Hello,

We sell outdoor gadgets under our own brand and want a folding camera quadcopter for walkers and holidaymakers. It will be made for us under contract, about 20,000 a year. It is a middle-priced product: cost matters, but a shaky picture would come back to us as returns.

It should fly for half an hour on a battery that the owner changes by hand. Ready to fly it may weigh 560 g at most, with thrust of at least 1.5 times its weight for breezy days. Folded, it must fit a pouch of 185 x 160 x 120 mm. The arms open by hand and must stay open in flight with nothing for the owner to fasten.

We want 4K video, saved on a microSD card (15 x 11 x 1 mm) that comes out without opening the body. The picture must stay level while the craft leans 30° sideways or 15° forward, and the camera must also look straight down.

It must notice obstacles all round at its own height, out to 15 m, at least once every two seconds. That equipment should pull off by hand, leaving a folded height of 85 mm or less.

People land badly, so one foot must take four times the craft's weight. On a flat floor the body and camera stay 10 mm clear. Owners must be able to change a broken propeller blade themselves. It flies in dry weather from 0 to 40 °C. Spare batteries are sent by post, so they must pass UN 38.3.

The maker is a plastics moulder that also assembles electronics. It can't reliably fill hard-plastic walls under 0.8 mm, and everything is put together by hand at benches.

Please send us a design we can take to tooling.

Regards,
Product manager

The designer's answer:

**What the pouch and the half hour demand**

I design for 480 g, or 4.7 N. Each rotor then carries 1.18 N in hover. A bad landing puts 4 x 4.7 = 19 N on one foot; I use 20 N.

Two 3.8 V, 5 Ah lithium polymer cells in series hold 7.6 x 5 = 38 Wh and weigh 168 g. Half an hour therefore allows 76 W for everything.

| Choice | Taken | Alternative | Why it loses |
|---|---|---|---|
| Folded arms | Front pair 28 mm above the rear pair | All at one height, side by side | The arms are 92 mm long but the hinges only 62 mm apart, so the outer arm's hinge would block the inner arm as it swings in |
| Propeller | 154 mm | 127 mm | Shaft power rises from 52 to 62 W; 38 Wh / 87 W = 26 min |
| Arm lock | Spring and cams | Screwed collar | The owner has to fasten it |
| Picture | Three driven axes | Two | Jolts in heading reach the picture |
| Obstacles | One turning rangefinder | Fixed sensors, 30° each | Twelve are needed |

**Two arm heights, one narrow bundle**

The front hinges stand at z 47.5 and the rear ones at 19.5. The rear arms fold forward first, then the front arms fold back above them. The tightest place is under the front hinge pins, which end at z 41.2: the rear blades reach about 41.0 and have 0.2 mm of end play, and their rotor's shaft has 0.15 mm more. Together that exceeds the gap, so the rear blades must sit lower or the front pins and the hinge screws beside them end higher, and the first samples must be checked. The folded blades splay outward to clear the body, and they set the width at about 142 mm.

Front and rear motors on one side stand 154.7 mm apart, so 154 mm is the largest propeller that doesn't overlap its neighbour in plan.

**Rotors and drive**

| Axis | Needs | Motor gives, rated / peak |
|---|---|---|
| Rotor, hover | 15 mN m | 20 / 36 mN m |
| Rotor, full throttle | 28 mN m | 20 / 36 mN m |
| Gimbal yaw, craft leaning 30° | about 0.9 mN m | 2 / 4 mN m |
| Gimbal roll | 3.5 g x 9.81 x 12 mm = 0.4 mN m | 2 / 4 mN m |
| Gimbal pitch | under 0.1 mN m | 2 / 4 mN m |
| Turret scan | friction only, to be measured | 2 / 4 mN m |

The gimbal figures cover imbalance; the drag of the wires is still to be measured.

Hover needs about 8,200 rpm and full throttle gives 11,300. Thrust goes with speed squared: (11,300 / 8,200)² = 1.9 times the weight. Full throttle exceeds the rated torque, so it is for bursts. The motors are open and stand in the propellers' wash.

Each blade hangs on its own M2 shoulder screw. Its section thins to 0.85 mm and keeps that to the trailing edge, since an edge bevelled to 0.4 mm would be half the moulder's limit. That is thicker than aerodynamics would like.

**Arms that hold themselves open**

The motor's reaction tries to fold each arm. A 42 N spring presses a sliding cam onto ramps 0.9 mm high over 29°, which drive the arm against a moulded stop. Without friction this gives 42 x 0.9 / 0.506 rad = 75 N mm, against the motor's peak of 36 N mm. By hand, with friction, I expect about 130 N mm to leave the stop and 170 N mm to pass the hill.

In a bad landing the foot is 86 mm from the hinge: 20 x 86 = 1,720 N mm. The arm's two round bearings are 10.5 mm apart, so each sees 164 N. On the 5 mm pin head, 1.85 mm deep in the upper lug, that averages 18 MPa. The arm's channel section sees roughly 25 MPa near its root, without counting the leg cover. Glass-filled nylon suits that.

**Keeping the picture still**

Yaw, roll and pitch axes meet in the camera. Direct-drive motors avoid gear play, and their hollow shafts pass the camera harness. Four silicone dampers of 0.15 N/mm each carry about 29 g: √(600 / 0.029) / 2π = 23 Hz. The rotors shake at 8,200 / 60 = 137 Hz, well above it.

**A sensor that turns and comes off**

The rangefinder turns at 360°/s on a slip ring, at z 90.5, above the propellers. Two sprung catches and a four-pole plug hold the turret. A magnet marks its zero; it is only 1.5 x 0.5 mm because the compass is near, and may still shift the heading by a few degrees, which the flight controller has yet to be taught to subtract by the turret's angle.

**Battery, boards and wires**

The pack slides in at the tail, stops on two ribs and is held by two side latches. It carries its own protection and a 30 A fuse, against an expected peak of 26 A. The flight board lies above the pack. The video board lies below it, with its 1.5 W processor against an aluminium plate.

Three phase wires and a lamp pair pass round each hinge cartridge. Folding frees 11 mm of them. In front they bow out ahead of the battery; at the rear a film guard keeps them out of its bay.

**Pieces and processes at 20,000 a year**

| Pieces | Material | Process and what it asks |
|---|---|---|
| Frame | PC-ABS | Injection moulded; a slide on each flank, core pins at the hinges |
| Top shell, bottom cover, deck, bracket, gimbal plate, camera halves, power button | PC-ABS | Injection moulded; 1.2 mm walls, draft |
| Arms, leg covers, blades | PA6-GF30 | Injection moulded, left and right hands |
| Battery shell | PC-ABS V0 | One mould makes both halves |
| Battery latches | Acetal | Injection moulded along their travel |
| Turret base, head, caps | ASA | Injection moulded in colour |
| Windows, lenses, nose strip | PC | Injection moulded |
| Feet; dampers | TPE; silicone | Moulded |
| Hinge cams | 42CrMo4 | Metal injection moulded, hardened |
| Hinge pins, motor shafts, blade screws | 304, 420, 23MnB4 | Cold headed; motor shafts then ground |
| Motor bases, bells | Aluminium 6061-T6 | Turned, then drilled or milled |
| Yaw and roll links | Aluminium A380 | Die cast, holes reamed; one face of the roll link milled |
| Heat plate; wire guards | Aluminium 5052-H32; PC film | Blanked flat |
| Hinge springs; latch springs | Spring steel; stainless 304 | Coiled, with closed ends |
| Circuit boards | FR4 | Etched and soldered |

Stators, magnet rings, bearings, gimbal motors, camera, GPS, rangefinder, cells, connectors and small screws are bought.

**Bench order and repair**

Motors go on the arms, then the arms between their lugs, each with a cartridge from below. Deck and flight board follow, and the arm wires are soldered from above. Then come video board, gimbal, bottom cover, top shell, turret, blades and battery. Leads to the covers have service loops, so a cover can lie beside the craft while it is plugged in. A new arm means opening the craft and soldering: a workshop job.

**Check against the brief**

- Half an hour: missed, in practice. 38 / 76 = 0.5 h only with the pack run flat. My sum of the pieces is nearer 506 g, which would cut it to about 28 min. Larger cells up to the 560 g limit don't cure it: 50 Wh / 96 W = 31 min, again run flat. Question to the buyer: is 28 x 0.8 = 22 min enough, with a fifth of the charge kept for landing and a little more lost to the blades' blunt edges and the rangefinder's tilt axis, or may the craft be larger and heavier?
- 560 g: not shown yet. The craft as drawn has 480 g by design or 506 g by that estimate; the 54 g left must also take the turret's tilt axis, so this waits for the new sum of weights.
- Thrust: 1.9 times the weight, about 1.8 at 506 g, both at 7.6 V. A nearly empty pack gives less, so the charge kept for landing must be set where 1.5 is still reached; to be tested.
- Folded size: met, 165 x 142 x 108 mm; 75 mm high without the turret. The higher turret asked for below makes it about 118 mm, so the redrawn height must be checked against the pouch's 120 mm.
- Arms stay open unfastened: met, 75 against 36 N mm.
- Level picture: travel met, ±35° roll and 20° up to 90° down. Steadiness to be tested.
- Obstacles: one turn a second, met. At 15 m the readings of one turn are spread over 2π x 15 = 94 m, so the module's measuring rate must be chosen for the smallest obstacle. The module is rated for 20 m; range through the window to be tested. Seeing at the craft's own height holds only in level hover: leaning 15° forward, the beam is 15 x sin 15° = 3.9 m low at 15 m, so there the target is missed. The rangefinder needs a driven tilt axis that holds its beam level up to 30° of lean, and a turret about 10 mm higher: looking aft, the levelled beam sinks 107 x tan 15° = 29 mm by the tail, 6 mm too low to pass over the top shell. Room, weight and window have to be worked out. At 30° sideways the front arm on the raised side still hides a narrow sector; will the buyer accept that?
- Turret off by hand: about 40 N expected; to be tested.
- Landing: to be tested. The stresses are low, but the lugs need drop tests.
- Floor clearance: met, 11 mm at the belly.
- 4K video: met by the ratings of the bought camera and processor; whether the heat limit leaves it at 4K in flight at 40 °C is to be tested.
- Card: met by the slot in the right flank, with the arms open. The holder at the video board's edge springs the card out past the flank; without that spring the card's end would stay 0.6 mm inside.
- Battery change by hand: met, with two side latches, each pressed in 1.8 mm against about 5 N.
- Blade change: met, one screw with a 1.5 mm key.
- Dry weather, 0 to 40 °C: nothing is sealed. At 0 °C the cells give less charge and voltage; flight time and thrust have to be measured there too. The heat plate would run nearly 60 K over still air (1.5 W on 2,500 mm² at 10 W/m²K), so it relies on the vents; to be tested. At 40 °C that makes 100 °C, where PC-ABS softens, so the processor must slow down when its own temperature sensor reads 85 °C, which is still to be programmed. In still air that leaves it (85 - 40) K x 0.025 W/K = 1.1 W. It switches off only on the ground, since the handset's commands share the video's radio link.
- UN 38.3: to be tested.
- 0.8 mm walls: met, though barely at the blades' trailing edge, with 0.85 mm. Filling is still to be tested there, and so is the blunt edge's drag, which costs flight time.
- Bench assembly: met, though with about 100 small screws.
- Price: not costed; pieces and bench time must be priced before tooling is ordered.

The motor drivers' ratings and pins must be checked against their data sheets before boards are ordered.

To be done next; the model that follows has none of it yet:

1. Redraw the turret, and widen the gap under the front hinge pins. Both hold up release to tooling.
2. Get the buyer's answers on flight time and the hidden sector. They hold up release too, as they may change the pack or the turret.
3. Add up the weight again: above 510 g, the foot's load passes 20 N.
4. Program the heat limit and the compass correction. Tooling needn't wait for them, but sales must.
5. Price the pieces and the bench time, before tooling is ordered.

design.py (build123d, millimetres) builds the pieces and their assembly, and ends with product, the parts list, where each made piece names the folder of its shop programs. Its other words: bodies: what moves as one, the first standing still; joins: how the copies of a body hold; joints: a tree, each at 0 in the pose drawn; stops: copies that meet at the end of a range; followers: pushed along until they touch; springs: their two ends; cables: drawn only; order: each copy with the way it comes from, and how far; show: about six seconds of the product at work; yearly: how many are made in a year; spec: the ratings, loads, sizes and flows of such a product; aside: pushed off its place meanwhile; drives: what moves each axis; tools: tool points with their payload; balances: it walks, flies, swims or balances. Part 1 of 4:

FILE: design.py
"""Folding camera quadcopter. The nose points to -y; left and right are as seen facing the nose."""
import functools
import math

from build123d import *


# ---- All mouldings
WALL = 1.2
DRAFT = 1.0
DEEP_DRAFT = 0.6  # ribs, bosses, bores and slides
SHUT_DRAFT = 3.0  # edges of windows and notches, where the mould's halves shut on each other
INSIDE_R = WALL / 2  # inside corners between walls
TAPPING_D, PILOT_D, CLEAR_D = 1.7, 1.35, 1.9  # thread-forming screw, its pilot and its clearance hole
FINE_D, FINE_PILOT_D, FINE_CLEAR_D = 1.4, 1.1, 1.6  # the same where a boss is only 3 deep
BOSS_D, WELL_D = 3.6, 3.8  # screw boss, and the well for a screw's head
PILOT_SPARE = 0.6  # pilot hole beyond the screw's tip

# ---- Top shell. Outlines are the right half, from nose to tail: x, y, corner radius
RIM_Z = 63.0  # seam between shell and frame
BACK_Z = 75.0
RIM_HALF = [(0, -89.9, 120), (23.7, -87.7, 17), (30.9, -64.5, 70), (32.9, -44.3, 4), (27.6, -38.6, 3),
            (29.1, -12, 300), (27.1, 19, 200), (23.9, 40.3, 2.5), (26.4, 46.7, 3), (18.2, 74.6, 9), (0, 75.8, 120)]
SPINE_HALF = [(12, -90, 0), (23.8, -61, 90), (27.1, -12, 330), (24.2, 33, 150), (9.2, 79, 0)]
SPINE_Z, SPINE_FLANK = 69.0, 32  # height of that outline, and the lean of the spine's flank
CROWN_Y = -4.0
SHOULDER_CROWN = (BACK_Z - 3, 130, 600)  # top, radius across, radius along
SPINE_CROWN = (BACK_Z, 100, 415)
SHELL_DRAFT, SHELL_EDGE = 3, 1.0
SHELL_SCREWS = [(25.5, -60), (-25.5, -60), (11, 65), (-11, 65)]
SHELL_BOSS_Z = RIM_Z - 2
SHELL_TABS = [(31.8, -52), (28.3, 0), (26.3, 24), (23.2, 58)]  # rim points with a locating tab
TAB_DEPTH = 1.5

# ---- Frame
KEEL_Z = 47.0  # underside of the nose
KEEL_HALF = [(0, -80, 80), (17, -78.3, 11), (22.3, -62, 50), (23.6, -47.5, 3), (14, -38, 3),
             (17, -12, 200), (17, 19, 200), (16.5, 40.3, 2.5), (18.5, 46.7, 3), (12, 68, 7), (0, 68.8, 80)]
BELLY_Z = 15.5  # seam between frame and bottom cover
BELLY_FRONT, BELLY_REAR = -42.0, 57.0
BELLY_HALF = [(23.3, BELLY_FRONT, 5), (24, -8, 300), (22.6, BELLY_REAR, 1.8)]
BAY_FLOOR, BAY_ROOF, BAY_HALF = 24.0, 56.4, 19.2  # battery bay
BAY_RIBS = [(19.45, -21), (20.2, 20.5), (20.2, 51.4)]  # their edges: the first guides the pack, the others back the wire guard
STOP_RIB_T = 1.6  # from each contact post to the belly's front wall and back to the pack, which stops on it
GUARD_X, GUARD_T, GUARD_Y = 19.3, 0.5, (18.5, 52)  # walls the rear wires' duct off from the bay
GUARD_TABS, GUARD_TAB, GUARD_PLAY = (27, 46), 3.5, 0.1  # they stand in slots of the bay's floor
JAMB_W, JAMB_FOOT = 1.3, (BELLY_REAR + 0.1, BAY_FLOOR - 2)  # a bead on each side of the bay's mouth leans out from there (y, z) to the tail
GIMBAL_GAP_HALF = [(9, -83.6, 6), (19.6, -78.5, 4), (19.6, -44.2, 4)]
VENT_GROUPS, VENT_PITCH, VENT_SIZE, VENT_Z, VENT_LEAN = (-10.3, 2.2), 3.2, (1.6, 9), 39.0, 25
FLANK_X = 22.0  # the slides' cores for vents and slots reach in to here
CARD_Y, CARD_SLOT = 5.5, (12.4, 2.0)  # takes a microSD card, 11 x 1
CARD_HOLDER, CARD_MOUTH = (15.0, 14.0, 1.8), (11.2, 0.25, 1.35)  # length, width, height; width of its mouth, and from where to where it is open
FINGER_NOTCH = (10.0, 5.0, 2.2)  # round the card's edge: width, height, corner
LUG_PAD = (21.5, 13.0, 8.0)  # thicker flank behind each rear hinge: inner face, half length, height over the lug
GUSSET_X, GUSSET_Y, RIB_T = 12.5, -41.8, 2.0  # from the belly's front wall up to each front hinge
RIM_PAD_X = 24.3  # thicker rim behind each front hinge
BELLY_RIBS, BELLY_RIB_X = (19.5, 24, 35.5, 41), 9.0  # from each rear hinge into the bay's floor
DUCT = (12.5, 20, -40, -32.5)  # cable way through the bay's floor
STRIP_HALF, STRIP_Z, STRIP_TAB_X = 14.0, 59.0, 7.7  # nose strip, with a tab on each side of its lamp
DECK_Z, DECK_HALF, DECK_Y = 57.4, 19.2, (-30.5, 54)
DECK_SCREWS = [(x, y) for y in (-21, 20.5) for x in (22.2, -22.2)]  # the deck ties the flanks together at the hinges
DECK_EAR, DECK_REAR_EAR = 5.0, 2.4  # widths; the two rear pairs of ears hold the wire guards down
DECK_WINDOWS, DECK_WINDOW = [(0, y) for y in (-9, 8.5, 37)], (19, 14)
CONTACT_SCREWS = [(9, -37), (-9, -37)]

# ---- Bottom cover and what lies in the belly
COVER_Z, COVER_EDGE, COVER_BOSS_Z = 11.0, 6.0, 14.0
COVER_TABS = [(23.5, -31), (22.9, 42)]
COVER_SCREWS = CONTACT_SCREWS + [(15, 50), (-15, 50)]
COVER_VENTS = [(x, y) for x in (-5.5, 5.5) for y in range(-6, 19, 4)]
VIDEO_Z, VIDEO_HALF, VIDEO_Y = 18.3, 21.3, (-28, 34)
CARD_EDGE_X = 22.15  # the board reaches out to the flank here, with the card holder at its edge
VIDEO_SCREWS = [(x, y) for y in (-14, 30) for x in (17.5, -17.5)]
PROCESSOR_AT, PROCESSOR = (0, 5), (10, 1.2)
HEAT_PLATE, HEAT_T, HEAT_CORNER, HEAT_HOLE_D = (-19, 19, -11, 26), 0.8, 3.0, 1.7
HEAT_Z = BELLY_Z
PAD_T = VIDEO_Z - PROCESSOR[1] - HEAT_Z - HEAT_T  # the thermal pad is squeezed to two thirds
HEAT_SCREWS = [(x, y) for y in (-6.5, 21.5) for x in (14.5, -14.5)]
HEAT_SLOTS, HEAT_SLOT = [(x, 7.5) for x in (-15, -11, 11, 15)], (2, 16)
FLOW_Y, FLOW_Z, FLOW_EAR, WINDOW_D = 44.0, 15.8, 8.0, 7.0
BUTTON_Y, BUTTON_D, BUTTON_GAP = -20.0, 7.0, 0.3  # the gap keeps the button off the switch at rest
SWITCH_SIDE, SWITCH_BODY, SWITCH_H, SWITCH_TRAVEL = 5.2, 0.8, 1.5, 0.25  # Alps SKQG with stem
BUTTON_TRAVEL = BUTTON_GAP + SWITCH_TRAVEL

# ---- Flight board and GPS module
BOARD_T, THIN_BOARD_T = 1.0, 0.8
FLIGHT_Z, FLIGHT_HALF, FLIGHT_Y = 60.6, 20.0, (-36.3, 54.6)
FLIGHT_TONGUE = (6.5, -40.7)  # over the battery contacts: half width, front edge
FLIGHT_SCREWS = [(x, y) for y in (-12, 29) for x in (15, -15)]
GROMMET_HOLE, GROMMET_D, GROMMET_LIP, POST_D = 4.0, 5.4, 1.0, 3.1  # the screw clamps on a post that runs through the grommet
LEAD_POLES = {"link": 6, "gimbal": 8, "turret": 4, "gps": 7, "flow": 6}  # JST SH; no two plugs on the flight board are alike
FLIGHT_SOCKETS = {"link": (0, -29.5, 0), "gimbal": (0, -18, 0), "turret": (0, -4, 0), "gps": (0, 41, 0)}
VIDEO_SOCKETS = {"link": (-9.5, -20.5, 0), "flow": (-9, 29.5, 180)}  # all the video board's sockets face the bottom cover
CAMERA_SOCKET_AT, CAMERA_SOCKET, CAMERA_TAIL = (0, -8), (7.8, 1.7, 0.6), (8.2, 2.2, 0.3)  # the plug's tail passes the gimbal's hollow shafts
ANTENNA_SOCKET = (17.8, -23.5)
SUPPLY_PAD = (3.0, -36.5)
PHASE_X, PHASE_PITCH, LAMP_WIRE_X = 13.2, 3.9, (15.15, 18.7)  # holes for the arms' wires, which are soldered in from above
PHASE_INSET, LAMP_WIRE_INSET = 4.3, 1.9  # from the board's ends
FRONT_RISER_Y, REAR_RISER_X, REAR_RISER_Y = -37.6, 21.1, (42, 44, 46, 48.6, 49.8)  # the wires come up beside the board
PHASE_WIRE_D, LAMP_WIRE_D = 0.9, 0.5  # 24 and 32 AWG in thin-wall FEP
NOSE_LAMP_PADS = [(2.6, -39.4), (4.4, -39.4)]
GPS_Y, GPS_Z, GPS_EAR = 12.0, 66.8, 13.8

# ---- Hinges. Heights count from the underside of the knuckle
FRONT_PIVOT, REAR_PIVOT = (35.5, -30.7, 47.5), (32.0, 31.2, 19.5)
FRONT_SWEEP, REAR_SWEEP, FOLD = 28, 30, 119
LUG_REACH, LUG_HALF, LUG_TAPER, LUG_CORNER, LUG_EDGE = 8.7, 9.2, 8.5, 4.5, 1.3
LUG_ROOT_X = 20.5
KNUCKLE_R, KNUCKLE_H, LUG_PLAY = 8.3, 12.0, 0.15
LUG_BOTTOM, LUG_TOP = -4.0, RIM_Z - FRONT_PIVOT[2]
HOUSING_D, HOUSING_BORE, KNUCKLE_ROOF = 11.0, 7.2, 1.6
HINGE_SEAT, HINGE_PLAY = (8.8, 2.0), 0.06  # the arm's lower bearing, on the fixed cam's rim: bore, length
KEY_W, KEY_PLAY, KEYWAY_TOP = 2.1, 0.1, 4.9  # the sliding cam's four keys
THRUST_RING = (8.4, 0.19)  # on the knuckle; the hinge spring presses it against the upper lug
STOP_HALF, STOP_H = 1.8, 4.2
GATE_RELIEF = 0.4  # half of each lower lug's face lies so much deeper, where the stub of the arm's gate sweeps over it
WIRE_SLOT = (-5.5, 5.5, 4.7, 10.8)  # along the flank, and high
PIN_D, PIN_PLAY, COLLAR_D, COLLAR_T = 3.6, 0.1, 6.8, 0.8
PIN_HEAD_D, PIN_TOP = 5.0, 14.3  # the arm's upper bearing, which runs on into the upper lug
NECK_D = 3.0  # the fixed cam sits on the pin's neck; the clip only keeps the loose cartridge together
PIN_HOLE_D, PIN_HOLE_TOP = PIN_HEAD_D + HINGE_PLAY / 2, PIN_TOP + 0.1
CAM_D, CAM_EAR, CAM_FLANGE = 9.2, 7.2, 1.0
CAM_FLOOR, CAM_LIFT, CAM_PRELOAD, CAM_RAMP, CAM_TRACK = 0.8, 0.9, 0.3, 29, (2.1, 3.55)  # the ramps rise at 32 degrees
CAM_RECESS_D = 7.4  # inside the fixed cam's rim
TOOTH_TOP = 12
HILL_TOP = FOLD - TOOTH_TOP - 2 * CAM_RAMP * (1 - CAM_PRELOAD / CAM_LIFT)
SLIDER_Z, SLIDER_T = CAM_FLOOR + CAM_PRELOAD + CAM_LIFT, 1.2
HINGE_SPRING = dict(wire=1.0, outer=7.0, active_coils=2, free_length=8.2, fitted_length=6.4)  # 42 N: an arm leaves its stop at 0.13 N m and passes the hill at 0.17
COLLAR_Z = SLIDER_Z + SLIDER_T + HINGE_SPRING["fitted_length"]
HINGE_CLIP, SHAFT_CLIP = (2.3, 6.0, 0.6), (1.5, 4.0, 0.4)  # DIN 6799: groove, outside, thickness
GROOVE_PLAY = 0.05
PIN_GROOVE_Z = LUG_BOTTOM - CAM_FLANGE - PIN_PLAY - HINGE_CLIP[2]
PIN_END = PIN_GROOVE_Z - 0.6  # short, since the rear blades pass under the front pins as the arms fold

# ---- Arms, along x from the pivot
ARM_LENGTH, POD_OFFSET, POD_R = 92.0, 2.0, 12.7
ARM_ROOT_HALF, ARM_TIP_HALF, ARM_FLARES, ARM_EDGE = 6.7, 5.0, (15, 24), 0.9
BEAM_H, POD_H, MOTOR_SEAT, POD_ROOF = 6.0, 7.0, 4.8, 1.7
SEAT_R = 0.4  # corner of the motor's seat, which the chamfer of its base clears
FRONT_BACK = [(17, KNUCKLE_H, 4), (21, 10.4, 6), (77.4, BEAM_H, 3), (79.8, POD_H, 3)]  # the arm's top line, which sweeps up into the pod: x, z, radius
REAR_BACK = [(17, KNUCKLE_H, 90), (74.5, BEAM_H, 18), (79.8, POD_H, 6)]
ARM_COVER_H, ARM_COVER_START = 2.5, 12.8
POD_SCREW_R, POD_SCREW_ANGLE, BEAM_SCREW_X = 8.6, 62, 19.0
BEAM_WEB, SLEEVE, SLEEVE_WALL = (1.3, 2.5), (4.0, 1.6, 6.8), 0.3  # the wires lie in a sleeve that is glued to the web
SLEEVE_AT = (13.5, BEAM_WEB[1] + SLEEVE[1] / 2 - 0.02, 6.9)
LEG_TOP, LEG_FOOT, LEG_CORNER = (11, 9.6), (7.6, 6), 2.4
LEG_X = ARM_LENGTH - 6  # so that a folded front leg leaves the battery's latch free for a finger
FOOT_H, FOOT_STEM = 2.0, 2.6
LAMP_X, LAMP_Z, LAMP_BOARD, LAMP_LENS = 48.0, 1.0, (17, 5.6), (7, 3.4)
LAMP_PADS = [(-5.4, -1.1), (-5.4, 1.1)]
ANTENNA, ANTENNA_Z, ANTENNA_FEED = (3.2, 32), -40.0, 19.2  # the legs' paint has no metal in it

# ---- Rotor motors. Heights count from the seat
BELL_D, BELL_TOP, BELL_EDGE = 22.5, 12.4, 0.3
BELL_WINDOW_R, BELL_SPOKE, BELL_BAR, BELL_CORNER = 9.1, 3.4, 4.6, 0.8
BELL_UNDER, BELL_SHOULDER, BELL_SPIGOT, BELL_RECESS_D = 9.6, 9.2, 8.3, 18.8
BELL_RELIEF = (2.4, 0.5)  # takes the run-out of the blade screws' thread
RING_ID, RING_Z, MAGNET_T, POLES = 21.0, 2.7, 1.2, 14
BASE_D, BASE_T, TUBE_D, TUBE_TOP, SHOULDER_D = 21.0, 2.4, 6.6, 9.1, 8.0
BASE_EDGE, SEAT_LEAD, SPIGOT_D = 0.3, 0.2, RING_ID - 0.04
STATOR_D, STATOR_Z, STATOR_H, TEETH = 18.0, 4.1, 4.0, 12
BEARING, BEARING_STOP_D, BEARING_PRESS = (2.0, 5.0, 2.5), 4.2, 0.01  # MR52ZZ
SHAFT_HEAD_D, SHAFT_END, SHAFT_PLAY = 2.8, -1.4, 0.1
SHAFT_GROOVE_Z = -SHAFT_PLAY - SHAFT_CLIP[2] - GROOVE_PLAY
JOURNAL_D, SHAFT_PRESS = BEARING[0] - 0.01, 0.02  # a slip fit in the bearings, s6 in the bell
MOTOR_PCD, MOTOR_THREAD, MOTOR_PITCH, LEAD_HOLE_R, LEAD_HOLE_D = 12.0, 2.0, 0.4, 6.4, 3.8  # three M2 screws
LEAD_GROMMET = (2.8, 4.6, 0.3)  # bore, outside, lip
FRONT_ROTOR_POSE, REAR_ROTOR_POSE = 44.5, 41.5

# ---- Blades, along x from their pivot
BLADE_PIVOT, HUB_D, HUB_H, BLADE_PLAY = 5.5, 6.5, 3.4, 0.2
# x, half chord, pitch angle, thickness. The angles give a 6 x 3.2 propeller
BLADE_ROWS = [(1, 2.6, 2, 2.4), (6, 3.25, 10, 2.2), (12, 4.15, 15, 1.9), (18, 5.25, 18, 1.65), (24, 6.3, 19, 1.5), (30, 7.15, 18, 1.4),
              (36, 7.6, 16.5, 1.3), (42, 7.55, 15, 1.25), (48, 7.1, 13.7, 1.2), (54, 6.3, 12.5, 1.1), (60, 5.15, 11.5, 1.05),
              (66, 3.8, 10.6, 1.0), (72, 2.3, 10, 0.95)]
BLADE_SWING = (-95, 95)  # beyond that the trailing edge comes near the bell's rim
BLADE_TIP, BLADE_Z, BLADE_CAMBER = 71.4, 1.6, 0.06
BLADE_WALL = 0.85  # the section thins to the least wall that fills, and keeps it to the trailing edge
# Bezier points of one face: shares of its length, of the least wall
BLADE_SECTION = [(0, 0, 0), (0, 0.5, 0.25), (0.12, 0.55, 0.75), (0.4, 0.5, 0.6), (0.7, 0.5, 0.3), (1, 0.5, 0)]
BLADE_SCREW_HEAD, BLADE_SHOULDER, BLADE_THREAD_L, BLADE_KEY = (4.4, 1.2), (3.0, 2.6), BELL_TOP - BELL_UNDER, 1.5

# ---- Gimbal, about the point where its three axes meet
GIMBAL_AT = (0, -70.0, 29.0)
SMALL_D, SMALL_H, SMALL_HOLES, SMALL_BORE, SMALL_THREAD = 13.0, 6.0, 4.25, 2.6, 1.6  # gimbal and turret motors
SMALL_CLEAR_D, SMALL_PILOT = 1.8, (4.0, 1.2)  # holes for its screws, and the spigot on each of its faces
MOULDED_SEAT_D, REAMED_SEAT_D = SMALL_PILOT[0] + 0.04, SMALL_PILOT[0] + 0.02  # for that spigot
FLEX_HOLE_AT, FLEX_HOLE_D = (0, -4.3), 2.2  # for the flexible circuit of the yaw and the scan motor
CAMERA_HALF, CAMERA_SIDE, CAMERA_CORNER, CAMERA_EDGE = 9.0, 20.0, 5.0, 1.6
CAMERA_SCREWS, LENS_D, LENS_FRONT, SENSOR_Y, SENSOR_SIDE = [(-5.6, 5.9), (-5.6, -5.9)], 8.0, -12.3, 4.6, 13.0
CAMERA_DOWELS, DOWEL = [(7.7, 3.5), (7.7, -3.5)], (1.2, 1.5)  # they line the halves up: diameter, length
DRUM_D, LINK_T, LINK_R = 12.0, 1.8, 7.0
YOKE_HALF, YOKE_Y, YOKE_BEARING_T = CAMERA_HALF + SMALL_H, 14.2, 2.6
YOKE_CORNERS, PITCH_SEAT_D = (3.0, 5.0), BEARING[1] + 0.02  # inside and outside
PILOT_LIFT = SMALL_PILOT[1] + 0.1  # a motor comes in so far beside its place, and then onto its seat
DRUM_END, PITCH_PIN_L, PIN_GLUE = YOKE_HALF - PILOT_LIFT - 0.3, 8.0, 0.1  # the glue sets round the pin where the bearing holds it
ROLL_SEAT_Y = YOKE_Y + LINK_T + SMALL_H
YAW_LINK_Z = 17.0
YAW_LEAD_Z, YOKE_LEAD_Y, LEAD_WAY_D = 13.3, 9.0, 3.2  # holes for the camera harness, each lined with a bush
PITCH_LUG = (LINK_R + 0.5, LINK_R + 2.3, 1.4)  # meets the yoke 20 degrees past straight down, before the harness winds up
YAW_STOP = 30  # the yaw link meets a rib under the plate so far to either side, before the harness winds up
YAW_RIB = (LINK_R + 0.2, LINK_R + 4.2, 11.0)  # its two ends beside the turned link's middle, and its place along the link
YAW_RIB_Z = YAW_LINK_Z + 0.5  # the yoke rolls clear under it
PLATE_Z = YAW_LINK_Z + LINK_T + SMALL_H
DAMPERS = [(x, y) for y in (-6, 14) for x in (13.3, -13.3)]
DAMPER_H, DAMPER_D, DAMPER_NECK, DAMPER_HEAD = 6.0, 7.0, 4.0, (5.4, 1.0)
DAMPER_WALL, DAMPER_BELLY = 0.5, (1.9, 1.4)  # half height, radius. 0.15 N/mm each in 40 Shore A: the gimbal swings at 23 Hz
BRACKET_Z = PLATE_Z + WALL + DAMPER_H
BRACKET_SCREWS = [(23, 18), (-23, 18), (22.3, 0), (-22.3, 0)]
GIMBAL_BOARD, GIMBAL_BOARD_Z = (-9.4, 9.4, -10.5, 21), PLATE_Z + WALL + 2.1
GIMBAL_BOARD_SCREWS, GIMBAL_SOCKET = [(6.3, -7.3), (-6.3, 10.5)], (1.5, 17.6, 180)

# ---- Battery, about its middle plane
BATTERY_Z, BATTERY_HALF_H, BATTERY_FRONT, BATTERY_EDGE = 40.2, 16.0, -31.0, 2.5
BATTERY_HALF = [(19, BATTERY_FRONT, 2.5), (19, 73.5, 4)]
CELL, CELL_Y = (34.6, 75, 14.1), -24.2  # 5 Ah lithium polymer pouch, with room to swell between the two
BATTERY_BOARD, BATTERY_BOARD_Y = (33.6, 26.4), -25.5
CONTACT, CONTACT_BLADES = (14.0, 5.2), (-4.5, -1.5, 1.5, 4.5)
CONTACT_KEY = 0.5  # the blades stand this far above the middle, so that the pack goes in one way up only
CONTACT_GAP = 0.3  # the connector's housings stay so far apart
HOOK_Y, HOOK_HALF, HOOK_TIP = (52.9, 55.95), 2.0, 20.6
GRIP_Y, GRIP_HALF, GRIP_TIP = (62.8, 69.2), 4.5, 21.1
LATCH_X, LATCH_TRAVEL, LATCH_SEAT_X = (16.3, 17.7), 1.8, 8.0
LATCH_STEM, LATCH_GUIDE_D = (2.5, 5.5), 2.7  # behind the grip's middle: diameter and end; it slides in a notch of the spring's rib
LATCH_STOPS, GRIP_FLOOR = (55, 69), GRIP_TIP - 1.4  # the plate lands flat on a rib at each end
LATCH_SPRING = dict(wire=0.4, outer=3.8, active_coils=8, free_length=16.5, fitted_length=round(GRIP_FLOOR - LATCH_SEAT_X, 1))
LATCH_SPRING_Y = sum(GRIP_Y) / 2

# ---- Turret, about the middle of its ball
TURRET_Y, TURRET_Z = -32.0, 90.5
BALL_R, BALL_FLAT, BALL_UNDER = 17.5, 15.0, -11.5
SNOUT_HALF, SNOUT_H, SNOUT_FRONT, SNOUT_CORNER = 10.8, 10.5, -18.4, 4.0
SNOUT_TAPER, SNOUT_BLEND = 6, 1.5
EYE_SIZE, EYE_CORNER, EYE_T = (15.0, 9.0), 2.5, 1.2  # window in the snout; its sides lean in from the seam
CAP_RIM_D, CAP_D, CAP_END = 18.8, 13.6, 19.6
PLINTH_HALF = [(11, -17.8, 9), (16.2, -10.5, 4), (13.9, 9.5, 5), (17, 17, 3.4), (0, 30, 22)]
PLINTH_Z, PLINTH_TOP, PLINTH_DRAFT, PLINTH_EDGE = 71.0, TURRET_Z + BALL_UNDER - 0.4, 5, 2.0
HEAD_SCREWS, RANGER_SCREWS = [(7.5, 7.5), (-7.5, 7.5)], [(8.6, -7.6), (-8.6, -7.6)]
CATCH_X, CATCH_HALF, CATCH_BARB, CATCH_FACE = (8.7, 10.0), 3.0, 0.65, 55  # the turret pulls off at about 40 N
TURRET_BOARD, TURRET_BOARD_Z, TURRET_BOARD_SCREWS = (-7.8, 7.8, -14.2, 20), 73.3, [(0, -11), (0, 16.8)]
RANGER_BACK, RANGER_LEAD_Z = -8.8, 2.0
SLIP_RING, SLIP_RING_Z, SLIP_SHAFT_D, SLIP_RING_EAR = (6.5, 8.0), -2.9, 2.4, (0, 6.2)
INDEX_R, INDEX_MAGNET = 10.3, (1.5, 0.5)  # it passes a Hall sensor on the turret board once a turn, and is small to spare the compass
INDEX_BOSS_D = 5.4  # it joins the motor's well and the bowl's wall
TURRET_PLUG_Y, TURRET_SOCKET, TURRET_PINS = 9.5, (6.4, 3.0, 4.2), (-1.905, -0.635, 0.635, 1.905)  # 1.27 pitch

ADD, CUT, KEEP = Mode.ADD, Mode.SUBTRACT, Mode.INTERSECT
STAND = (Align.CENTER, Align.CENTER, Align.MIN)
SIDES = (1, -1)


# ---------------------------------------------------------------- Sketches and features

def slope(degrees):
    return math.tan(math.radians(degrees))


def polar(radius, degrees):
    return radius * math.cos(math.radians(degrees)), radius * math.sin(math.radians(degrees))


def whole(half):
    """The corners of a symmetric outline, from those of its right half."""
    return half + [(-x, y, r) for x, y, r in reversed(half) if x]


def rect(x0, x1, y0, y1, r=0.0):
    (x0, x1), (y0, y1) = sorted((x0, x1)), sorted((y0, y1))
    return [(x0, y0, r), (x1, y0, r), (x1, y1, r), (x0, y1, r)]


def pad(x, y, width, length, r=0.0):
    return rect(x - width / 2, x + width / 2, y - length / 2, y + length / 2, r)


def outline(corners, inset=0.0):
    """The sketch through corners (x, y) or (x, y, radius), moved in by inset."""
    area = sum(a[0] * b[1] - b[0] * a[1] for a, b in zip(corners, corners[1:] + corners[:1]))
    corners = corners if area > 0 else corners[::-1]
    points, runs = [Vector(*c[:2]) for c in corners], []
    for k, corner in enumerate(corners):
        come, go = (points[k] - points[k - 1]).normalized(), (points[(k + 1) % len(points)] - points[k]).normalized()
        turn = math.atan2(come.cross(go).Z, come.dot(go))
        inward = Vector(-(come + go).Y, (come + go).X).normalized()
        tip = points[k] + inward * (inset / math.cos(turn / 2))
        if len(corner) > 2 and corner[2]:
            radius = max(corner[2] - inset * math.copysign(1, turn), 0.25)
            reach, rise = radius * math.tan(abs(turn) / 2), math.copysign(radius / math.cos(turn / 2) - radius, turn)
            runs.append([tip - come * reach, tip + inward * rise, tip + go * reach])
        else:
            runs.append([tip])
    edges = []
    for run, following in zip(runs, runs[1:] + runs[:1]):
        edges += [Edge.make_three_point_arc(*run)] if len(run) > 1 else []
        edges += [Edge.make_line(run[-1], following[0])] if (run[-1] - following[0]).length > 1e-6 else []
    return Face(Wire(edges))


def prism(corners, z0, z1, draft=0.0, inset=0.0, mode=ADD, on=Plane.XY):
    """Extrudes an outline from z0 to z1; it narrows on the way by the draft."""
    if not draft:
        return extrude(on.offset(z0) * outline(corners, inset), amount=z1 - z0, dir=on.z_dir, mode=mode)
    far = inset + abs(z1 - z0) * slope(draft)
    return loft([on.offset(z0) * outline(corners, inset), on.offset(z1) * outline(corners, far)], ruled=True, mode=mode)


def pins(places, z0, z1, d, draft=0.0, mode=ADD, on=Plane.XY):
    """Round bosses or holes, d across at z1 and wider toward z0 by the draft."""
    root = d / 2 + abs(z1 - z0) * slope(draft)
    with Locations(*[on.location * Pos(x, y, min(z0, z1)) for x, y in places]):
        if draft:
            Cone(*((root, d / 2) if z0 < z1 else (d / 2, root)), abs(z1 - z0), align=STAND, mode=mode)
        else:
            Cylinder(d / 2, abs(z1 - z0), align=STAND, mode=mode)


def turned(profile, mode=ADD):
    """Revolves a profile (radius, z) about z."""
    return revolve(Plane.XZ * outline(profile), Axis.Z, mode=mode)


def top_edges(builder, axis=Axis.Z, end=-1):
    return builder.faces().sort_by(axis)[end].outer_wire().edges()


def level_face(builder, z):
    """The largest flat face at height z."""
    return builder.faces().filter_by(Plane.XY).filter_by_position(Axis.Z, z - 0.01, z + 0.01).sort_by(SortBy.AREA)[-1]


AXIS = [(0, 0)]
RIM, KEEL, BELLY, SPINE = whole(RIM_HALF), whole(KEEL_HALF), whole(BELLY_HALF), whole(SPINE_HALF)
BATTERY = whole(BATTERY_HALF)
PLINTH = whole(PLINTH_HALF)
EYE = whole([((EYE_SIZE[0] - abs(up) * EYE_SIZE[1] * slope(SHUT_DRAFT)) / 2, up * EYE_SIZE[1] / 2, abs(up) * EYE_CORNER) for up in (-1, 0, 1)])
SEAT = [(x, y + TURRET_Y, r) for x, y, r in PLINTH]
PHASE_HOLES_X = [PHASE_X + k * PHASE_PITCH for k in (-1, 0, 1)]
FRONT_PADS, REAR_PADS = ([(x, end + way * PHASE_INSET) for x in PHASE_HOLES_X] + [(x, end + way * LAMP_WIRE_INSET) for x in LAMP_WIRE_X]
                         for end, way in zip(FLIGHT_Y, SIDES))  # three phases, then the lamp
MOTOR_HOLES = [polar(MOTOR_PCD / 2, a) for a in (0, 120, 240)]
BLADE_HOLES = [(s * BLADE_PIVOT, 0) for s in SIDES]
SMALL_SCREWS = [(SMALL_HOLES, 0), (-SMALL_HOLES, 0)]
UPRIGHT_SCREWS = [(0, SMALL_HOLES), (0, -SMALL_HOLES)]
ARM_SCREWS = [(BEAM_SCREW_X, 0)] + [(ARM_LENGTH + x, y - POD_OFFSET) for x, y in (polar(POD_SCREW_R, s * POD_SCREW_ANGLE) for s in SIDES)]
NOSE_BOSSES = [(x, y + GIMBAL_AT[1]) for x, y in BRACKET_SCREWS]
GPS_SCREWS = [(s * GPS_EAR, GPS_Y) for s in SIDES]
FLOW_SCREWS = [(s * FLOW_EAR, FLOW_Y) for s in SIDES]
PIVOTS = [(s * x, y, z) for x, y, z in (FRONT_PIVOT, REAR_PIVOT) for s in SIDES]
NOSE_Y = -89.4


# ---------------------------------------------------------------- Top shell

def crown(top, across, along, inset=0.0):
    """All under a doubly curved roof."""
    half, axis_z = 45, top - along
    edge = top - across + math.sqrt((across - inset) ** 2 - half ** 2)
    with BuildPart() as roof:
        with BuildSketch(Plane.XZ.offset(-CROWN_Y)):
            with BuildLine():
                ThreePointArc((-half, edge), (0, top - inset), (half, edge))
                Polyline((half, edge), (half, top - 40), (-half, top - 40), (-half, edge))
            make_face()
        revolve(axis=Axis((0, CROWN_Y, axis_z), (1, 0, 0)), revolution_arc=36)
    return roof.part.rotate(Axis((0, CROWN_Y, axis_z), (1, 0, 0)), -18)


def roof_edges(builder):
    return builder.faces().filter_by(GeomType.PLANE, reverse=True).sort_by(SortBy.AREA)[-1].edges()


@functools.cache
def back(inset=0.0):
    """The top shell as a solid: low shoulders with a raised spine between them."""
    foot, root = (RIM_Z - 3, RIM_Z - 1) if inset else (RIM_Z, RIM_Z + 1)
    with BuildPart() as spine:
        prism(SPINE, root, BACK_Z + 1, SPINE_FLANK, 1.2 * inset - (SPINE_Z - root) * slope(SPINE_FLANK))
        add(crown(*SPINE_CROWN, inset), mode=KEEP)
        if inset == WALL:
            fillet([edge for edge in roof_edges(spine) if abs(edge.center().X) > 5], WALL)
        prism(RIM, RIM_Z, BACK_Z + 2, inset=inset + 0.7, mode=KEEP)
    with BuildPart() as skin:
        prism(RIM, foot, BACK_Z, SHELL_DRAFT, inset - (RIM_Z - foot) * slope(SHELL_DRAFT))
        add(crown(*SHOULDER_CROWN, inset), mode=KEEP)
        fillet(roof_edges(skin), INSIDE_R if inset else SHELL_EDGE)
        add(spine.part)
    return skin.part


def make_top_shell():
    with BuildPart() as ribs:  # bosses and ribs
        pins(SHELL_SCREWS, BACK_Z, RIM_Z, BOSS_D, DEEP_DRAFT)
        pins(SHELL_SCREWS, RIM_Z, BACK_Z, PILOT_D, mode=CUT)
        pins(GPS_SCREWS, BACK_Z, GPS_Z + BOARD_T, BOSS_D, DEEP_DRAFT)
        for side in SIDES:
            for x, y in SHELL_TABS:
                prism(rect(side * (x - 3), side * (x + 1), y - 0.5, y + 0.5), RIM_Z, BACK_Z, -DEEP_DRAFT)
            prism(pad(side * (STRIP_HALF - 2), NOSE_Y + 1.8, 1, 6), RIM_Z, BACK_Z, -DEEP_DRAFT)
    with BuildPart() as tabs:  # they reach down into the frame and locate the shell
        pins(SHELL_SCREWS, RIM_Z, SHELL_BOSS_Z, BOSS_D)
        for side in SIDES:
            for x, y in SHELL_TABS:
                prism(rect(side * (x - 3), side * (x - 1.7), y - 0.5, y + 0.5), RIM_Z, RIM_Z - TAB_DEPTH)
            prism(pad(side * (STRIP_HALF - 2), NOSE_Y + 3.95, 1, 1.7), RIM_Z, RIM_Z - TAB_DEPTH)
    with BuildPart() as holes:  # seat for the turret with slots for its catches and a hole for its socket, and screw holes
        prism(SEAT, PLINTH_Z, BACK_Z + 1, -DRAFT, -0.15)
        for side in SIDES:
            prism(rect(side * (CATCH_X[0] - 1), side * (CATCH_X[1] + 0.1), TURRET_Y - CATCH_HALF - 0.3, TURRET_Y + CATCH_HALF + 0.3), PLINTH_Z - 2, PLINTH_Z)
        prism(pad(0, TURRET_Y + TURRET_PLUG_Y, *TURRET_SOCKET[:2]), PLINTH_Z - 2, PLINTH_Z, inset=-0.08)
        pins(SHELL_SCREWS, SHELL_BOSS_Z, RIM_Z + 1, PILOT_D)
        pins(GPS_SCREWS, GPS_Z, GPS_Z + 5 + PILOT_SPARE, PILOT_D)
    with BuildPart() as room:
        add(back(WALL))
        prism(SEAT, PLINTH_Z - WALL, BACK_Z + 1, -DRAFT, -WALL - 0.15, CUT)  # floor of the turret's seat
        fillet(room.faces().filter_by(GeomType.PLANE, reverse=True).sort_by(SortBy.AREA)[-1].inner_wires().edges(), INSIDE_R)
        add(ribs.part, mode=CUT)
    with BuildPart() as shell:
        add(back())
        add(room.part, mode=CUT)
        add(tabs.part)
        add(holes.part, mode=CUT)
    return shell.part


# ---------------------------------------------------------------- Frame

def flare(z):
    """The frame's outline at height z, between the rim and the keel."""
    down = (RIM_Z - z) / (RIM_Z - KEEL_Z)
    share = 0.12 * down + 0.88 * down ** 2
    return [tuple(a + (b - a) * share for a, b in zip(top, bottom)) for top, bottom in zip(RIM, KEEL)]


@functools.cache
def hull(inset=0.0):
    """The frame as a solid: a flared tray on a deep belly. With an inset, the room above the bay's floor."""
    levels = [KEEL_Z + (RIM_Z - KEEL_Z) * k / 4 for k in range(5)]
    floor = BAY_FLOOR - WALL + inset if inset else BELLY_Z
    with BuildPart() as solid:
        loft([Pos(0, 0, z + inset / 2) * outline(flare(z), inset) for z in levels])
        prism(rect(-40, 40, BELLY_REAR - 2 - inset, 90), KEEL_Z - 1, BAY_ROOF + inset, mode=CUT)
        if inset:
            split(bisect_by=Plane.XY.offset(KEEL_Z + inset))
        prism(BELLY, floor, RIM_Z - 3 + 2 * inset, -DRAFT, inset - (floor - BELLY_Z) * slope(DRAFT))
        if inset == WALL:
            fillet(top_edges(solid, end=0), INSIDE_R)
    return solid.part


def flank(side):
    """A plane through the middle of the craft, facing that side; a sketch's x runs along side * y."""
    return Plane((0, 0, 0), x_dir=(0, side, 0), z_dir=(side, 0, 0))


def lug_plan(x, y):
    side, root = math.copysign(1, x), LUG_HALF + (abs(x) + LUG_REACH - LUG_ROOT_X) * slope(LUG_TAPER)
    return [(side * LUG_ROOT_X, y - root), (x + side * LUG_REACH, y - LUG_HALF, LUG_CORNER),
            (x + side * LUG_REACH, y + LUG_HALF, LUG_CORNER), (side * LUG_ROOT_X, y + root)]


@functools.cache
def lugs(x, y, z):
    """The upper and the lower lug of one hinge, with the arm's stop between them."""
    side = math.copysign(1, x)
    with BuildPart() as pair:
        prism(lug_plan(x, y), z + LUG_BOTTOM, z + LUG_TOP)
        outer = lambda edges: [e for e in edges if abs(e.center().X) > LUG_ROOT_X + 0.1]
        fillet(outer(top_edges(pair)), LUG_EDGE)
        fillet(outer(top_edges(pair, end=0)), LUG_EDGE / 2)
        if z < KEEL_Z:  # the rear lug's top is formed by a slide and falls away from the body
            prism(rect(side * y - 20, side * y + 20, z + LUG_TOP + 0.01, z + LUG_TOP + 9), LUG_ROOT_X - 1, 50, -DEEP_DRAFT, mode=CUT, on=flank(side))
        gap = rect(side * y - 20, side * y + 20, z - LUG_PLAY, z + KNUCKLE_H + LUG_PLAY)
        relief = rect(side * y, side * (y + math.copysign(20, y)), z - LUG_PLAY - GATE_RELIEF, z + 1)
        for opening in (gap, relief):
            prism(opening, LUG_ROOT_X - 1, 50, -DEEP_DRAFT, (abs(x) - KNUCKLE_R - LUG_ROOT_X + 1) * slope(DEEP_DRAFT), CUT, flank(side))
        stop = [(side * y + way * (STOP_HALF - up * slope(SHUT_DRAFT)), z + up) for way, up in ((-1, -1), (1, -1), (1, STOP_H), (-1, STOP_H))]
        prism(stop, abs(x) - HOUSING_D / 2 - 0.3, LUG_ROOT_X, -DEEP_DRAFT, on=flank(side))
    return pair.part


@functools.cache
def flank_holes(side):
    """Vents, wire slots and the card slot of one flank."""
    with BuildPart() as holes:
        for _, y, z in (FRONT_PIVOT, REAR_PIVOT):
            slot = rect(side * y + WIRE_SLOT[0], side * y + WIRE_SLOT[1], z + WIRE_SLOT[2], z + WIRE_SLOT[3], 1)
            prism(slot, LUG_PAD[0] - 0.3, 29, -DEEP_DRAFT, on=flank(side))
        for group in VENT_GROUPS:
            for k in (-1, 0, 1):
                at = flank(side).location * Pos(side * (group + k * VENT_PITCH), VENT_Z) * Rot(0, 0, -side * VENT_LEAN)
                prism(pad(0, 0, *VENT_SIZE, VENT_SIZE[0] / 2), FLANK_X + 0.2, 26, on=Plane(at))
        if side > 0:
            for size in ((*CARD_SLOT, 0.6), FINGER_NOTCH):
                prism(pad(CARD_Y, VIDEO_Z + BOARD_T + 0.8, *size), FLANK_X, 26, on=flank(side))
    return holes.part


def strip_notch(play=0.0):
    """The nose strip's dovetail, wider inside."""
    return whole([(STRIP_HALF - 2 - play, NOSE_Y - 1, 0), (STRIP_HALF + 2 - play, NOSE_Y + 6, 0)])


def bay_mouth(half, front, z0, z1, mode=ADD):
    """A block in the battery bay's mouth, from y = front back to the leaning face of the jambs."""
    def level(z):
        wide, rear = half + (z - BAY_FLOOR) * slope(DEEP_DRAFT), JAMB_FOOT[0] + (z - JAMB_FOOT[1]) * slope(SHUT_DRAFT)
        return Pos(0, 0, z) * outline(rect(-wide, wide, front - (z - z0) * slope(DEEP_DRAFT), rear))

    return loft([level(z0), level(z1)], ruled=True, mode=mode)

def make_frame():
    nose_top, contact_z = GIMBAL_AT[2] + BRACKET_Z, BATTERY_Z - CONTACT[1] / 2
    with BuildPart() as bosses:
        pins(SHELL_SCREWS, KEEL_Z, SHELL_BOSS_Z, WELL_D + 2.2, DRAFT)
        pins(NOSE_BOSSES, KEEL_Z, nose_top, BOSS_D, DEEP_DRAFT)
        pins(DECK_SCREWS, BAY_FLOOR - 1, DECK_Z, BOSS_D - 0.2, DEEP_DRAFT)
        pins(CONTACT_SCREWS, BAY_FLOOR - 1, contact_z, BOSS_D, DEEP_DRAFT)
        for side in SIDES:
            (face, half, over), (x, y, z) = LUG_PAD, REAR_PIVOT
            prism(rect(side * face, side * x, y - half, y + half), z + LUG_TOP + over, BAY_FLOOR - 1, -DEEP_DRAFT)
            prism(rect(side * GUSSET_X, side * FRONT_PIVOT[0], GUSSET_Y - RIB_T / 2, GUSSET_Y + RIB_T / 2), RIM_Z - 1, BAY_FLOOR - 1, -DEEP_DRAFT)
            for x, y in BAY_RIBS:
                prism(rect(side * x, side * FRONT_PIVOT[0], y - WALL / 2, y + WALL / 2), DECK_Z, BAY_FLOOR - 1, -DEEP_DRAFT)
            x = side * CONTACT_SCREWS[0][0]
            prism(rect(x - STOP_RIB_T / 2, x + STOP_RIB_T / 2, BELLY_FRONT - 1, BATTERY_FRONT + 0.03), contact_z, BAY_FLOOR - 1, -DEEP_DRAFT)
            x, y = DECK_SCREWS[0]
            prism(rect(side * x, side * FRONT_PIVOT[0], y - 1.5, y + 1.5), DECK_Z, KEEL_Z, -DEEP_DRAFT)
            prism(rect(side * RIM_PAD_X, side * FRONT_PIVOT[0], GUSSET_Y, y + 3), RIM_Z - 0.5, KEEL_Z, -DEEP_DRAFT)
    with BuildPart() as room:
        add(hull(WALL))
        add(bosses.part, mode=CUT)
    with BuildPart() as belly:  # room for the video board
        prism(BELLY, BELLY_Z, BAY_FLOOR - WALL, DEEP_DRAFT, WALL - 0.05)
        for side in SIDES:
            for y in BELLY_RIBS:
                prism(rect(side * BELLY_RIB_X, side * REAR_PIVOT[0], y - RIB_T / 2, y + RIB_T / 2, 0.8), BAY_FLOOR, VIDEO_Z + BOARD_T + 0.3, DEEP_DRAFT, mode=CUT)
        fillet(top_edges(belly), INSIDE_R)
        pins(VIDEO_SCREWS, BAY_FLOOR, VIDEO_Z + BOARD_T, BOSS_D, DEEP_DRAFT, CUT)
    with BuildPart() as openings:  # for the battery, the gimbal, the nose strip, cables and air
        bay_mouth(BAY_HALF, BELLY_REAR - 3, BAY_FLOOR, RIM_Z - 4)
        prism(whole(GIMBAL_GAP_HALF), KEEL_Z - 1, RIM_Z - 5, -SHUT_DRAFT)
        prism(strip_notch(), STRIP_Z, RIM_Z, -SHUT_DRAFT)
        for side in SIDES:
            prism(rect(side * DUCT[0], side * DUCT[1], *DUCT[2:], 2), BAY_FLOOR - 2, BAY_FLOOR)
            for y in GUARD_TABS:
                prism(pad(side * (GUARD_X + GUARD_T / 2), y, GUARD_T, GUARD_TAB), BAY_FLOOR - WALL, BAY_FLOOR, inset=-GUARD_PLAY)
            add(flank_holes(side))
    with BuildPart() as holes:  # for screws, and for the cartridges, which go in through the lower lugs and seat in the upper
        pins(SHELL_SCREWS, KEEL_Z - 1, SHELL_BOSS_Z - WALL, WELL_D, DRAFT)
        pins(SHELL_SCREWS, SHELL_BOSS_Z - WALL, SHELL_BOSS_Z, CLEAR_D)
        for places, mouth, way in ((NOSE_BOSSES, nose_top, -1), (DECK_SCREWS, DECK_Z, -1), (CONTACT_SCREWS, contact_z, -1), (COVER_SCREWS, COVER_BOSS_Z, 1)):
            pins(places, mouth, mouth + way * (5 - WALL + PILOT_SPARE), PILOT_D)
        pins(VIDEO_SCREWS, VIDEO_Z, BAY_FLOOR, PILOT_D)
        for x, y, z in PIVOTS:
            pins([(x, y)], z + LUG_BOTTOM, z, CAM_D + HINGE_PLAY, DEEP_DRAFT)
            pins([(x, y + s * CAM_EAR) for s in SIDES], z + LUG_BOTTOM, z, FINE_PILOT_D)
            pins([(x, y)], z + KNUCKLE_H, z + PIN_HOLE_TOP, PIN_HOLE_D)
    with BuildPart() as frame:
        add(hull())
        add([lugs(*pivot) for pivot in PIVOTS])
        bay_mouth(BAY_HALF + JAMB_W, BELLY_REAR - WALL / 2, JAMB_FOOT[1], BAY_ROOF + WALL / 2)
        add([room.part, belly.part], mode=CUT)
        pins(COVER_SCREWS, BAY_FLOOR - WALL, COVER_BOSS_Z, BOSS_D, DEEP_DRAFT)
        add([openings.part, holes.part], mode=CUT)
    return frame.part


def make_nose_strip():
    with BuildPart() as strip:
        loft([Pos(0, 0, z) * outline(flare(z)) for z in (STRIP_Z + 0.05, RIM_Z)], ruled=True)
        prism(RIM, RIM_Z, STRIP_Z, DRAFT, 2.4, CUT)
        prism(strip_notch(0.1), STRIP_Z, RIM_Z, -SHUT_DRAFT, mode=KEEP)
        for side in SIDES:
            prism(pad(side * STRIP_TAB_X, NOSE_Y + 3, 1.4, 2), RIM_Z, STRIP_Z + 1.2)
    return strip.part


def make_deck():  # roof of the battery bay, carries the flight board
    top, post_top = DECK_Z + WALL, FLIGHT_Z + BOARD_T + GROMMET_LIP
    with BuildPart() as deck:
        with BuildSketch(Plane.XY.offset(DECK_Z)):
            add(outline(rect(-DECK_HALF, DECK_HALF, *DECK_Y, 3)))
            for x, y in DECK_SCREWS[::2]:
                with Locations((0, y)):
                    SlotOverall(2 * x + 3.3, DECK_EAR)
            with Locations((0, GUARD_Y[1] - 0.2)):
                SlotOverall(2 * REAR_RISER_X, DECK_REAR_EAR)
            with Locations(*DECK_WINDOWS):
                RectangleRounded(*DECK_WINDOW, 3, mode=CUT)
        extrude(amount=WALL)
        for side in SIDES:
            prism(rect(side * 14.5, side * 15.5, DECK_Y[0] + 1, DECK_Y[1] - 1), DECK_Z, BAY_ROOF)
        pins(FLIGHT_SCREWS, top, FLIGHT_Z - GROMMET_LIP, GROMMET_D)
        pins(FLIGHT_SCREWS, top, post_top, POST_D, DEEP_DRAFT)
        pins(FLIGHT_SCREWS, DECK_Z, BAY_ROOF, BOSS_D)
        pins(FLIGHT_SCREWS, BAY_ROOF, post_top, PILOT_D, mode=CUT)
        pins(DECK_SCREWS, DECK_Z, top, CLEAR_D, mode=CUT)
    return deck.part


def guard_outline():
    """From the side, x along the craft. Its top edge stands beside the deck, with a shoulder under an ear at each end."""
    (front, rear), shoulder, top, tip = GUARD_Y, DECK_Z - GUARD_PLAY, DECK_Z + WALL, BAY_FLOOR - WALL
    first, last = DECK_SCREWS[-1][1] + DECK_EAR / 2 + 0.2, rear - DECK_REAR_EAR / 2 - 0.4
    tabs = [(y + way * GUARD_TAB / 2, z) for y in GUARD_TABS for way, z in ((-1, BAY_FLOOR), (-1, tip), (1, tip), (1, BAY_FLOOR))]
    return [(front, BAY_FLOOR), *tabs, (rear, BAY_FLOOR), (rear, shoulder), (last, shoulder), (last, top), (first, top), (first, shoulder), (front, shoulder)]


def make_wire_guard():
    with BuildPart() as guard:
        prism(guard_outline(), 0, GUARD_T)
    return guard.part


# ---------------------------------------------------------------- Belly

@functools.cache
def dish(inset=0.0):
    """The bottom cover as a solid: the belly's outline drawn in along a quarter ellipse."""
    depth, width = BELLY_Z - COVER_Z - inset, COVER_EDGE - inset
    steps = [polar(1, angle) for angle in (4, 30, 55, 80)]
    with BuildPart() as solid:
        loft([Pos(0, 0, BELLY_Z - depth * (down - steps[0][1]) / (steps[-1][1] - steps[0][1]))
              * outline([(x, y, r + width * (1 - out)) for x, y, r in BELLY], inset + width * (1 - out) + 0.3 * down) for out, down in steps])
    return solid.part


def make_bottom_cover():
    floor = COVER_Z + WALL
    with BuildPart() as bosses:
        pins(COVER_SCREWS, COVER_Z, COVER_BOSS_Z, WELL_D + 2.2)
        pins(HEAT_SCREWS, COVER_Z, BELLY_Z, BOSS_D, DRAFT)
        pins(FLOW_SCREWS, COVER_Z, BELLY_Z, BOSS_D, DRAFT)
        pins([(0, BUTTON_Y)], COVER_Z, floor + 1.5, BUTTON_D + 2.6)
        for side in SIDES:
            for x, y in COVER_TABS:
                prism(rect(side * (x - 3.4), side * x, y - 0.5, y + 0.5), BELLY_Z, COVER_Z, -DEEP_DRAFT)
    with BuildPart() as room:
        add(dish(WALL))
        add(bosses.part, mode=CUT)
    with BuildPart() as tabs:
        pins(FLOW_SCREWS, BELLY_Z, FLOW_Z, BOSS_D)
        for side in SIDES:
            for x, y in COVER_TABS:
                prism(rect(side * (x - 3.4), side * (x - 1.35), y - 0.5, y + 0.5), BELLY_Z, BELLY_Z + TAB_DEPTH)
    with BuildPart() as holes:
        pins(COVER_SCREWS, COVER_Z, COVER_BOSS_Z - WALL, WELL_D)
        pins(COVER_SCREWS, COVER_Z, COVER_BOSS_Z, CLEAR_D)
        pins(HEAT_SCREWS, HEAT_Z, HEAT_Z - 4 + HEAT_T - PILOT_SPARE, FINE_PILOT_D)
        pins(FLOW_SCREWS, FLOW_Z, FLOW_Z - 4 + BOARD_T - PILOT_SPARE, FINE_PILOT_D)
        pins([(0, BUTTON_Y)], COVER_Z, floor + 1.5, BUTTON_D + 0.3)
        pins([(0, FLOW_Y)], COVER_Z, floor, WINDOW_D + 0.15)
        with BuildSketch(Plane.XY.offset(COVER_Z)):
            with Locations(*COVER_VENTS):
                SlotOverall(8, 1.6)
        extrude(amount=WALL)
    with BuildPart() as cover:
        add(dish())
        add(room.part, mode=CUT)
        add(tabs.part)
        add(holes.part, mode=CUT)
    return cover.part


def make_sensor_window():
    with BuildPart() as window:
        turned([(0, 0), (WINDOW_D / 2, 0), (WINDOW_D / 2, WALL), (WINDOW_D / 2 + 1.2, WALL), (WINDOW_D / 2 + 1.2, WALL + 1),
                (WINDOW_D / 2 - 1.1, WALL + 1), (WINDOW_D / 2 - 1.1, WALL), (0, WALL)])
    return window.part


def make_power_button():
    collar, top = WALL + 1.5, VIDEO_Z - SWITCH_H - BUTTON_GAP - COVER_Z
    with BuildPart() as button:
        turned([(0, 0), (BUTTON_D / 2, 0, 0.4), (BUTTON_D / 2, collar), (BUTTON_D / 2 + 1, collar), (BUTTON_D / 2 + 1, collar + 1),
                (BUTTON_D / 2 - 1.15, collar + 1), (BUTTON_D / 2 - 1.1, WALL), (1.1, WALL), (1, top), (0, top)])
    return button.part


def make_heat_plate():
    with BuildPart() as plate:
        with BuildSketch():
            add(outline(rect(*HEAT_PLATE, HEAT_CORNER)))
            with Locations(*HEAT_SCREWS):
                Circle(HEAT_HOLE_D / 2, mode=CUT)
            with Locations(*HEAT_SLOTS):
                SlotOverall(HEAT_SLOT[1], HEAT_SLOT[0], rotation=90, mode=CUT)
        extrude(amount=HEAT_T)
    return plate.part


# ---------------------------------------------------------------- Arms

def arm_plan(inset, knuckle=True):
    """Knuckle, beam and motor pod from above; the pod sits to the side that faces out when folded."""
    start = 0 if knuckle else ARM_COVER_START + inset
    root = ARM_ROOT_HALF + (ARM_TIP_HALF - ARM_ROOT_HALF) * start / ARM_LENGTH - inset
    with BuildSketch() as plan:
        Polygon((start, -root), (ARM_LENGTH, inset - ARM_TIP_HALF), (ARM_LENGTH, ARM_TIP_HALF - inset), (start, root), align=None)
        with Locations((ARM_LENGTH, -POD_OFFSET)):
            Circle(POD_R - inset)
        if knuckle:
            Circle(KNUCKLE_R - inset)
        near = lambda x0, x1: plan.vertices().filter_by_position(Axis.X, x0, x1).sort_by(Axis.Y)
        for end, radius in zip((0, -1), ARM_FLARES):
            fillet(near(ARM_LENGTH - POD_R - 0.1, ARM_LENGTH - 8).filter_by(lambda v: abs(abs(v.Y) - ARM_TIP_HALF + inset) < 0.5 and (v.Y > 0) == bool(end))[end], radius + inset)
        fillet(near(1, KNUCKLE_R) if knuckle else near(start - 0.1, start + 0.1), 5 + inset if knuckle else 3 - inset)
    return plan.sketch.face()


@functools.cache
def beam(front, inset=0.0):
    """An arm as a solid, or with an inset the room in it."""
    rise, line = KNUCKLE_H + 1, FRONT_BACK if front else REAR_BACK
    with BuildPart() as solid:
        extrude(arm_plan(inset), amount=rise, dir=(0, 0, 1), taper=DEEP_DRAFT)
        prism([(-12, -5), (-12, KNUCKLE_H), *line, (110, POD_H), (110, -5)], -20, 20, inset=inset, mode=KEEP, on=Plane.XZ)
        upper = solid.faces().filter_by(lambda f: f.normal_at().Z > 0.5)
        sides = solid.faces().filter_by(lambda f: abs(f.normal_at().Z) < 0.5).edges()
        fillet([e for e in upper.edges() if e in sides], INSIDE_R if inset else ARM_EDGE)
    return solid.part


def stop_window(sweep):
    """The part of the knuckle that is left open for the frame's stop and the wires."""
    edge = lambda angle, along, across: tuple(Vector(along, across).rotate(Axis.Z, angle))[:2]
    opened, folded = 180 + sweep, 180 + sweep - FOLD
    return [edge(folded, 2, -STOP_HALF), edge(folded, 14, -STOP_HALF), polar(22, (opened + folded) / 2), edge(opened, 14, STOP_HALF), edge(opened, 2, STOP_HALF), (0, 0)]


def keys(width, across):
    """Four keys or keyways, as a cross."""
    with BuildSketch() as cross:
        with PolarLocations(0, 2, angular_range=180):
            Rectangle(across, width)
        Circle(across / 2, mode=KEEP)
    return cross.sketch


def make_arm(front, hand):
    """hand 1 folds anticlockwise, seen from above."""
    sweep, pod = FRONT_SWEEP if front else REAR_SWEEP, (ARM_LENGTH, -POD_OFFSET)
    in_pod = lambda places: [(pod[0] + x, pod[1] + y) for x, y in places]
    with BuildPart() as room:
        add(beam(front, WALL - 0.05))
        pins([pod], POD_H + 1, MOTOR_SEAT - POD_ROOF, 2 * POD_R - 1, DRAFT, CUT)
        fillet([edge for edge in level_face(room, MOTOR_SEAT - POD_ROOF).edges() if edge.center().X > ARM_LENGTH - POD_R + 2], INSIDE_R)
        pins(AXIS, KNUCKLE_H, 0, HOUSING_D, DEEP_DRAFT, CUT)
        fillet(room.edges(Select.NEW).filter_by_position(Axis.Z, 1, KNUCKLE_H), INSIDE_R)
        pins(ARM_SCREWS, KNUCKLE_H, 0, BOSS_D, DEEP_DRAFT, CUT)
        # Webs from the housing: behind the open stop, to the knuckle's side, and along the beam
        for angle, length, across in ((180 + sweep, 12, (STOP_HALF - 1, STOP_HALF + WALL)), (300, 12, (-WALL / 2, WALL / 2)), (0, BEAM_SCREW_X, BEAM_WEB)):
            prism(rect(3, length, *across), KNUCKLE_H, 0, DEEP_DRAFT, mode=CUT, on=Plane(Rot(0, 0, angle)))
    with BuildPart() as arm:
        add(beam(front))
        add(room.part, mode=CUT)
        prism(stop_window(sweep), 0, KNUCKLE_H, SHUT_DRAFT, mode=CUT)
        # Housing for the hinge cartridge, with a round bearing at each end and four keyways
        pins(AXIS, KNUCKLE_H, 0, HOUSING_D, DEEP_DRAFT)
        pins(AXIS, KNUCKLE_H, KNUCKLE_H + THRUST_RING[1], THRUST_RING[0])
        pins(AXIS, 0, KNUCKLE_H - KNUCKLE_ROOF, HOUSING_BORE, DEEP_DRAFT, CUT)
        pins(AXIS, 0, HINGE_SEAT[1], HINGE_SEAT[0], DEEP_DRAFT, CUT)
        extrude(Rot(0, 0, sweep - FOLD / 2) * keys(KEY_W + 1.5 * KEY_PLAY, HINGE_SEAT[0]), amount=KEYWAY_TOP, dir=(0, 0, 1), taper=DEEP_DRAFT, mode=CUT)
        pins(AXIS, 0, KNUCKLE_H + 1, PIN_HEAD_D + HINGE_PLAY, mode=CUT)
        # Motor seat
        pins([pod], POD_H + 1, MOTOR_SEAT, BASE_D + 0.2, DRAFT, CUT)
        fillet(level_face(arm, MOTOR_SEAT).edges(), SEAT_R)
        pins(in_pod(MOTOR_HOLES), 0, POD_H, MOTOR_THREAD + 0.2, mode=CUT)
        pins([pod], 0, POD_H, BEARING[1], mode=CUT)
        pins(in_pod([(-LEAD_HOLE_R, 0)]), 0, POD_H, LEAD_GROMMET[1] + 0.3, mode=CUT)
        pins(ARM_SCREWS[1:], 0, MOTOR_SEAT, PILOT_D, mode=CUT)
        pins(ARM_SCREWS[:1], 0, KNUCKLE_H - 2 * WALL, PILOT_D, mode=CUT)
        if hand < 0:
            mirror(about=Plane.XZ, mode=Mode.REPLACE)
    return arm.part


def leg_section(size, z, inset=0.0):
    return Pos(LEG_X, -POD_OFFSET, z) * outline(pad(0, 0, *size, LEG_CORNER), inset)
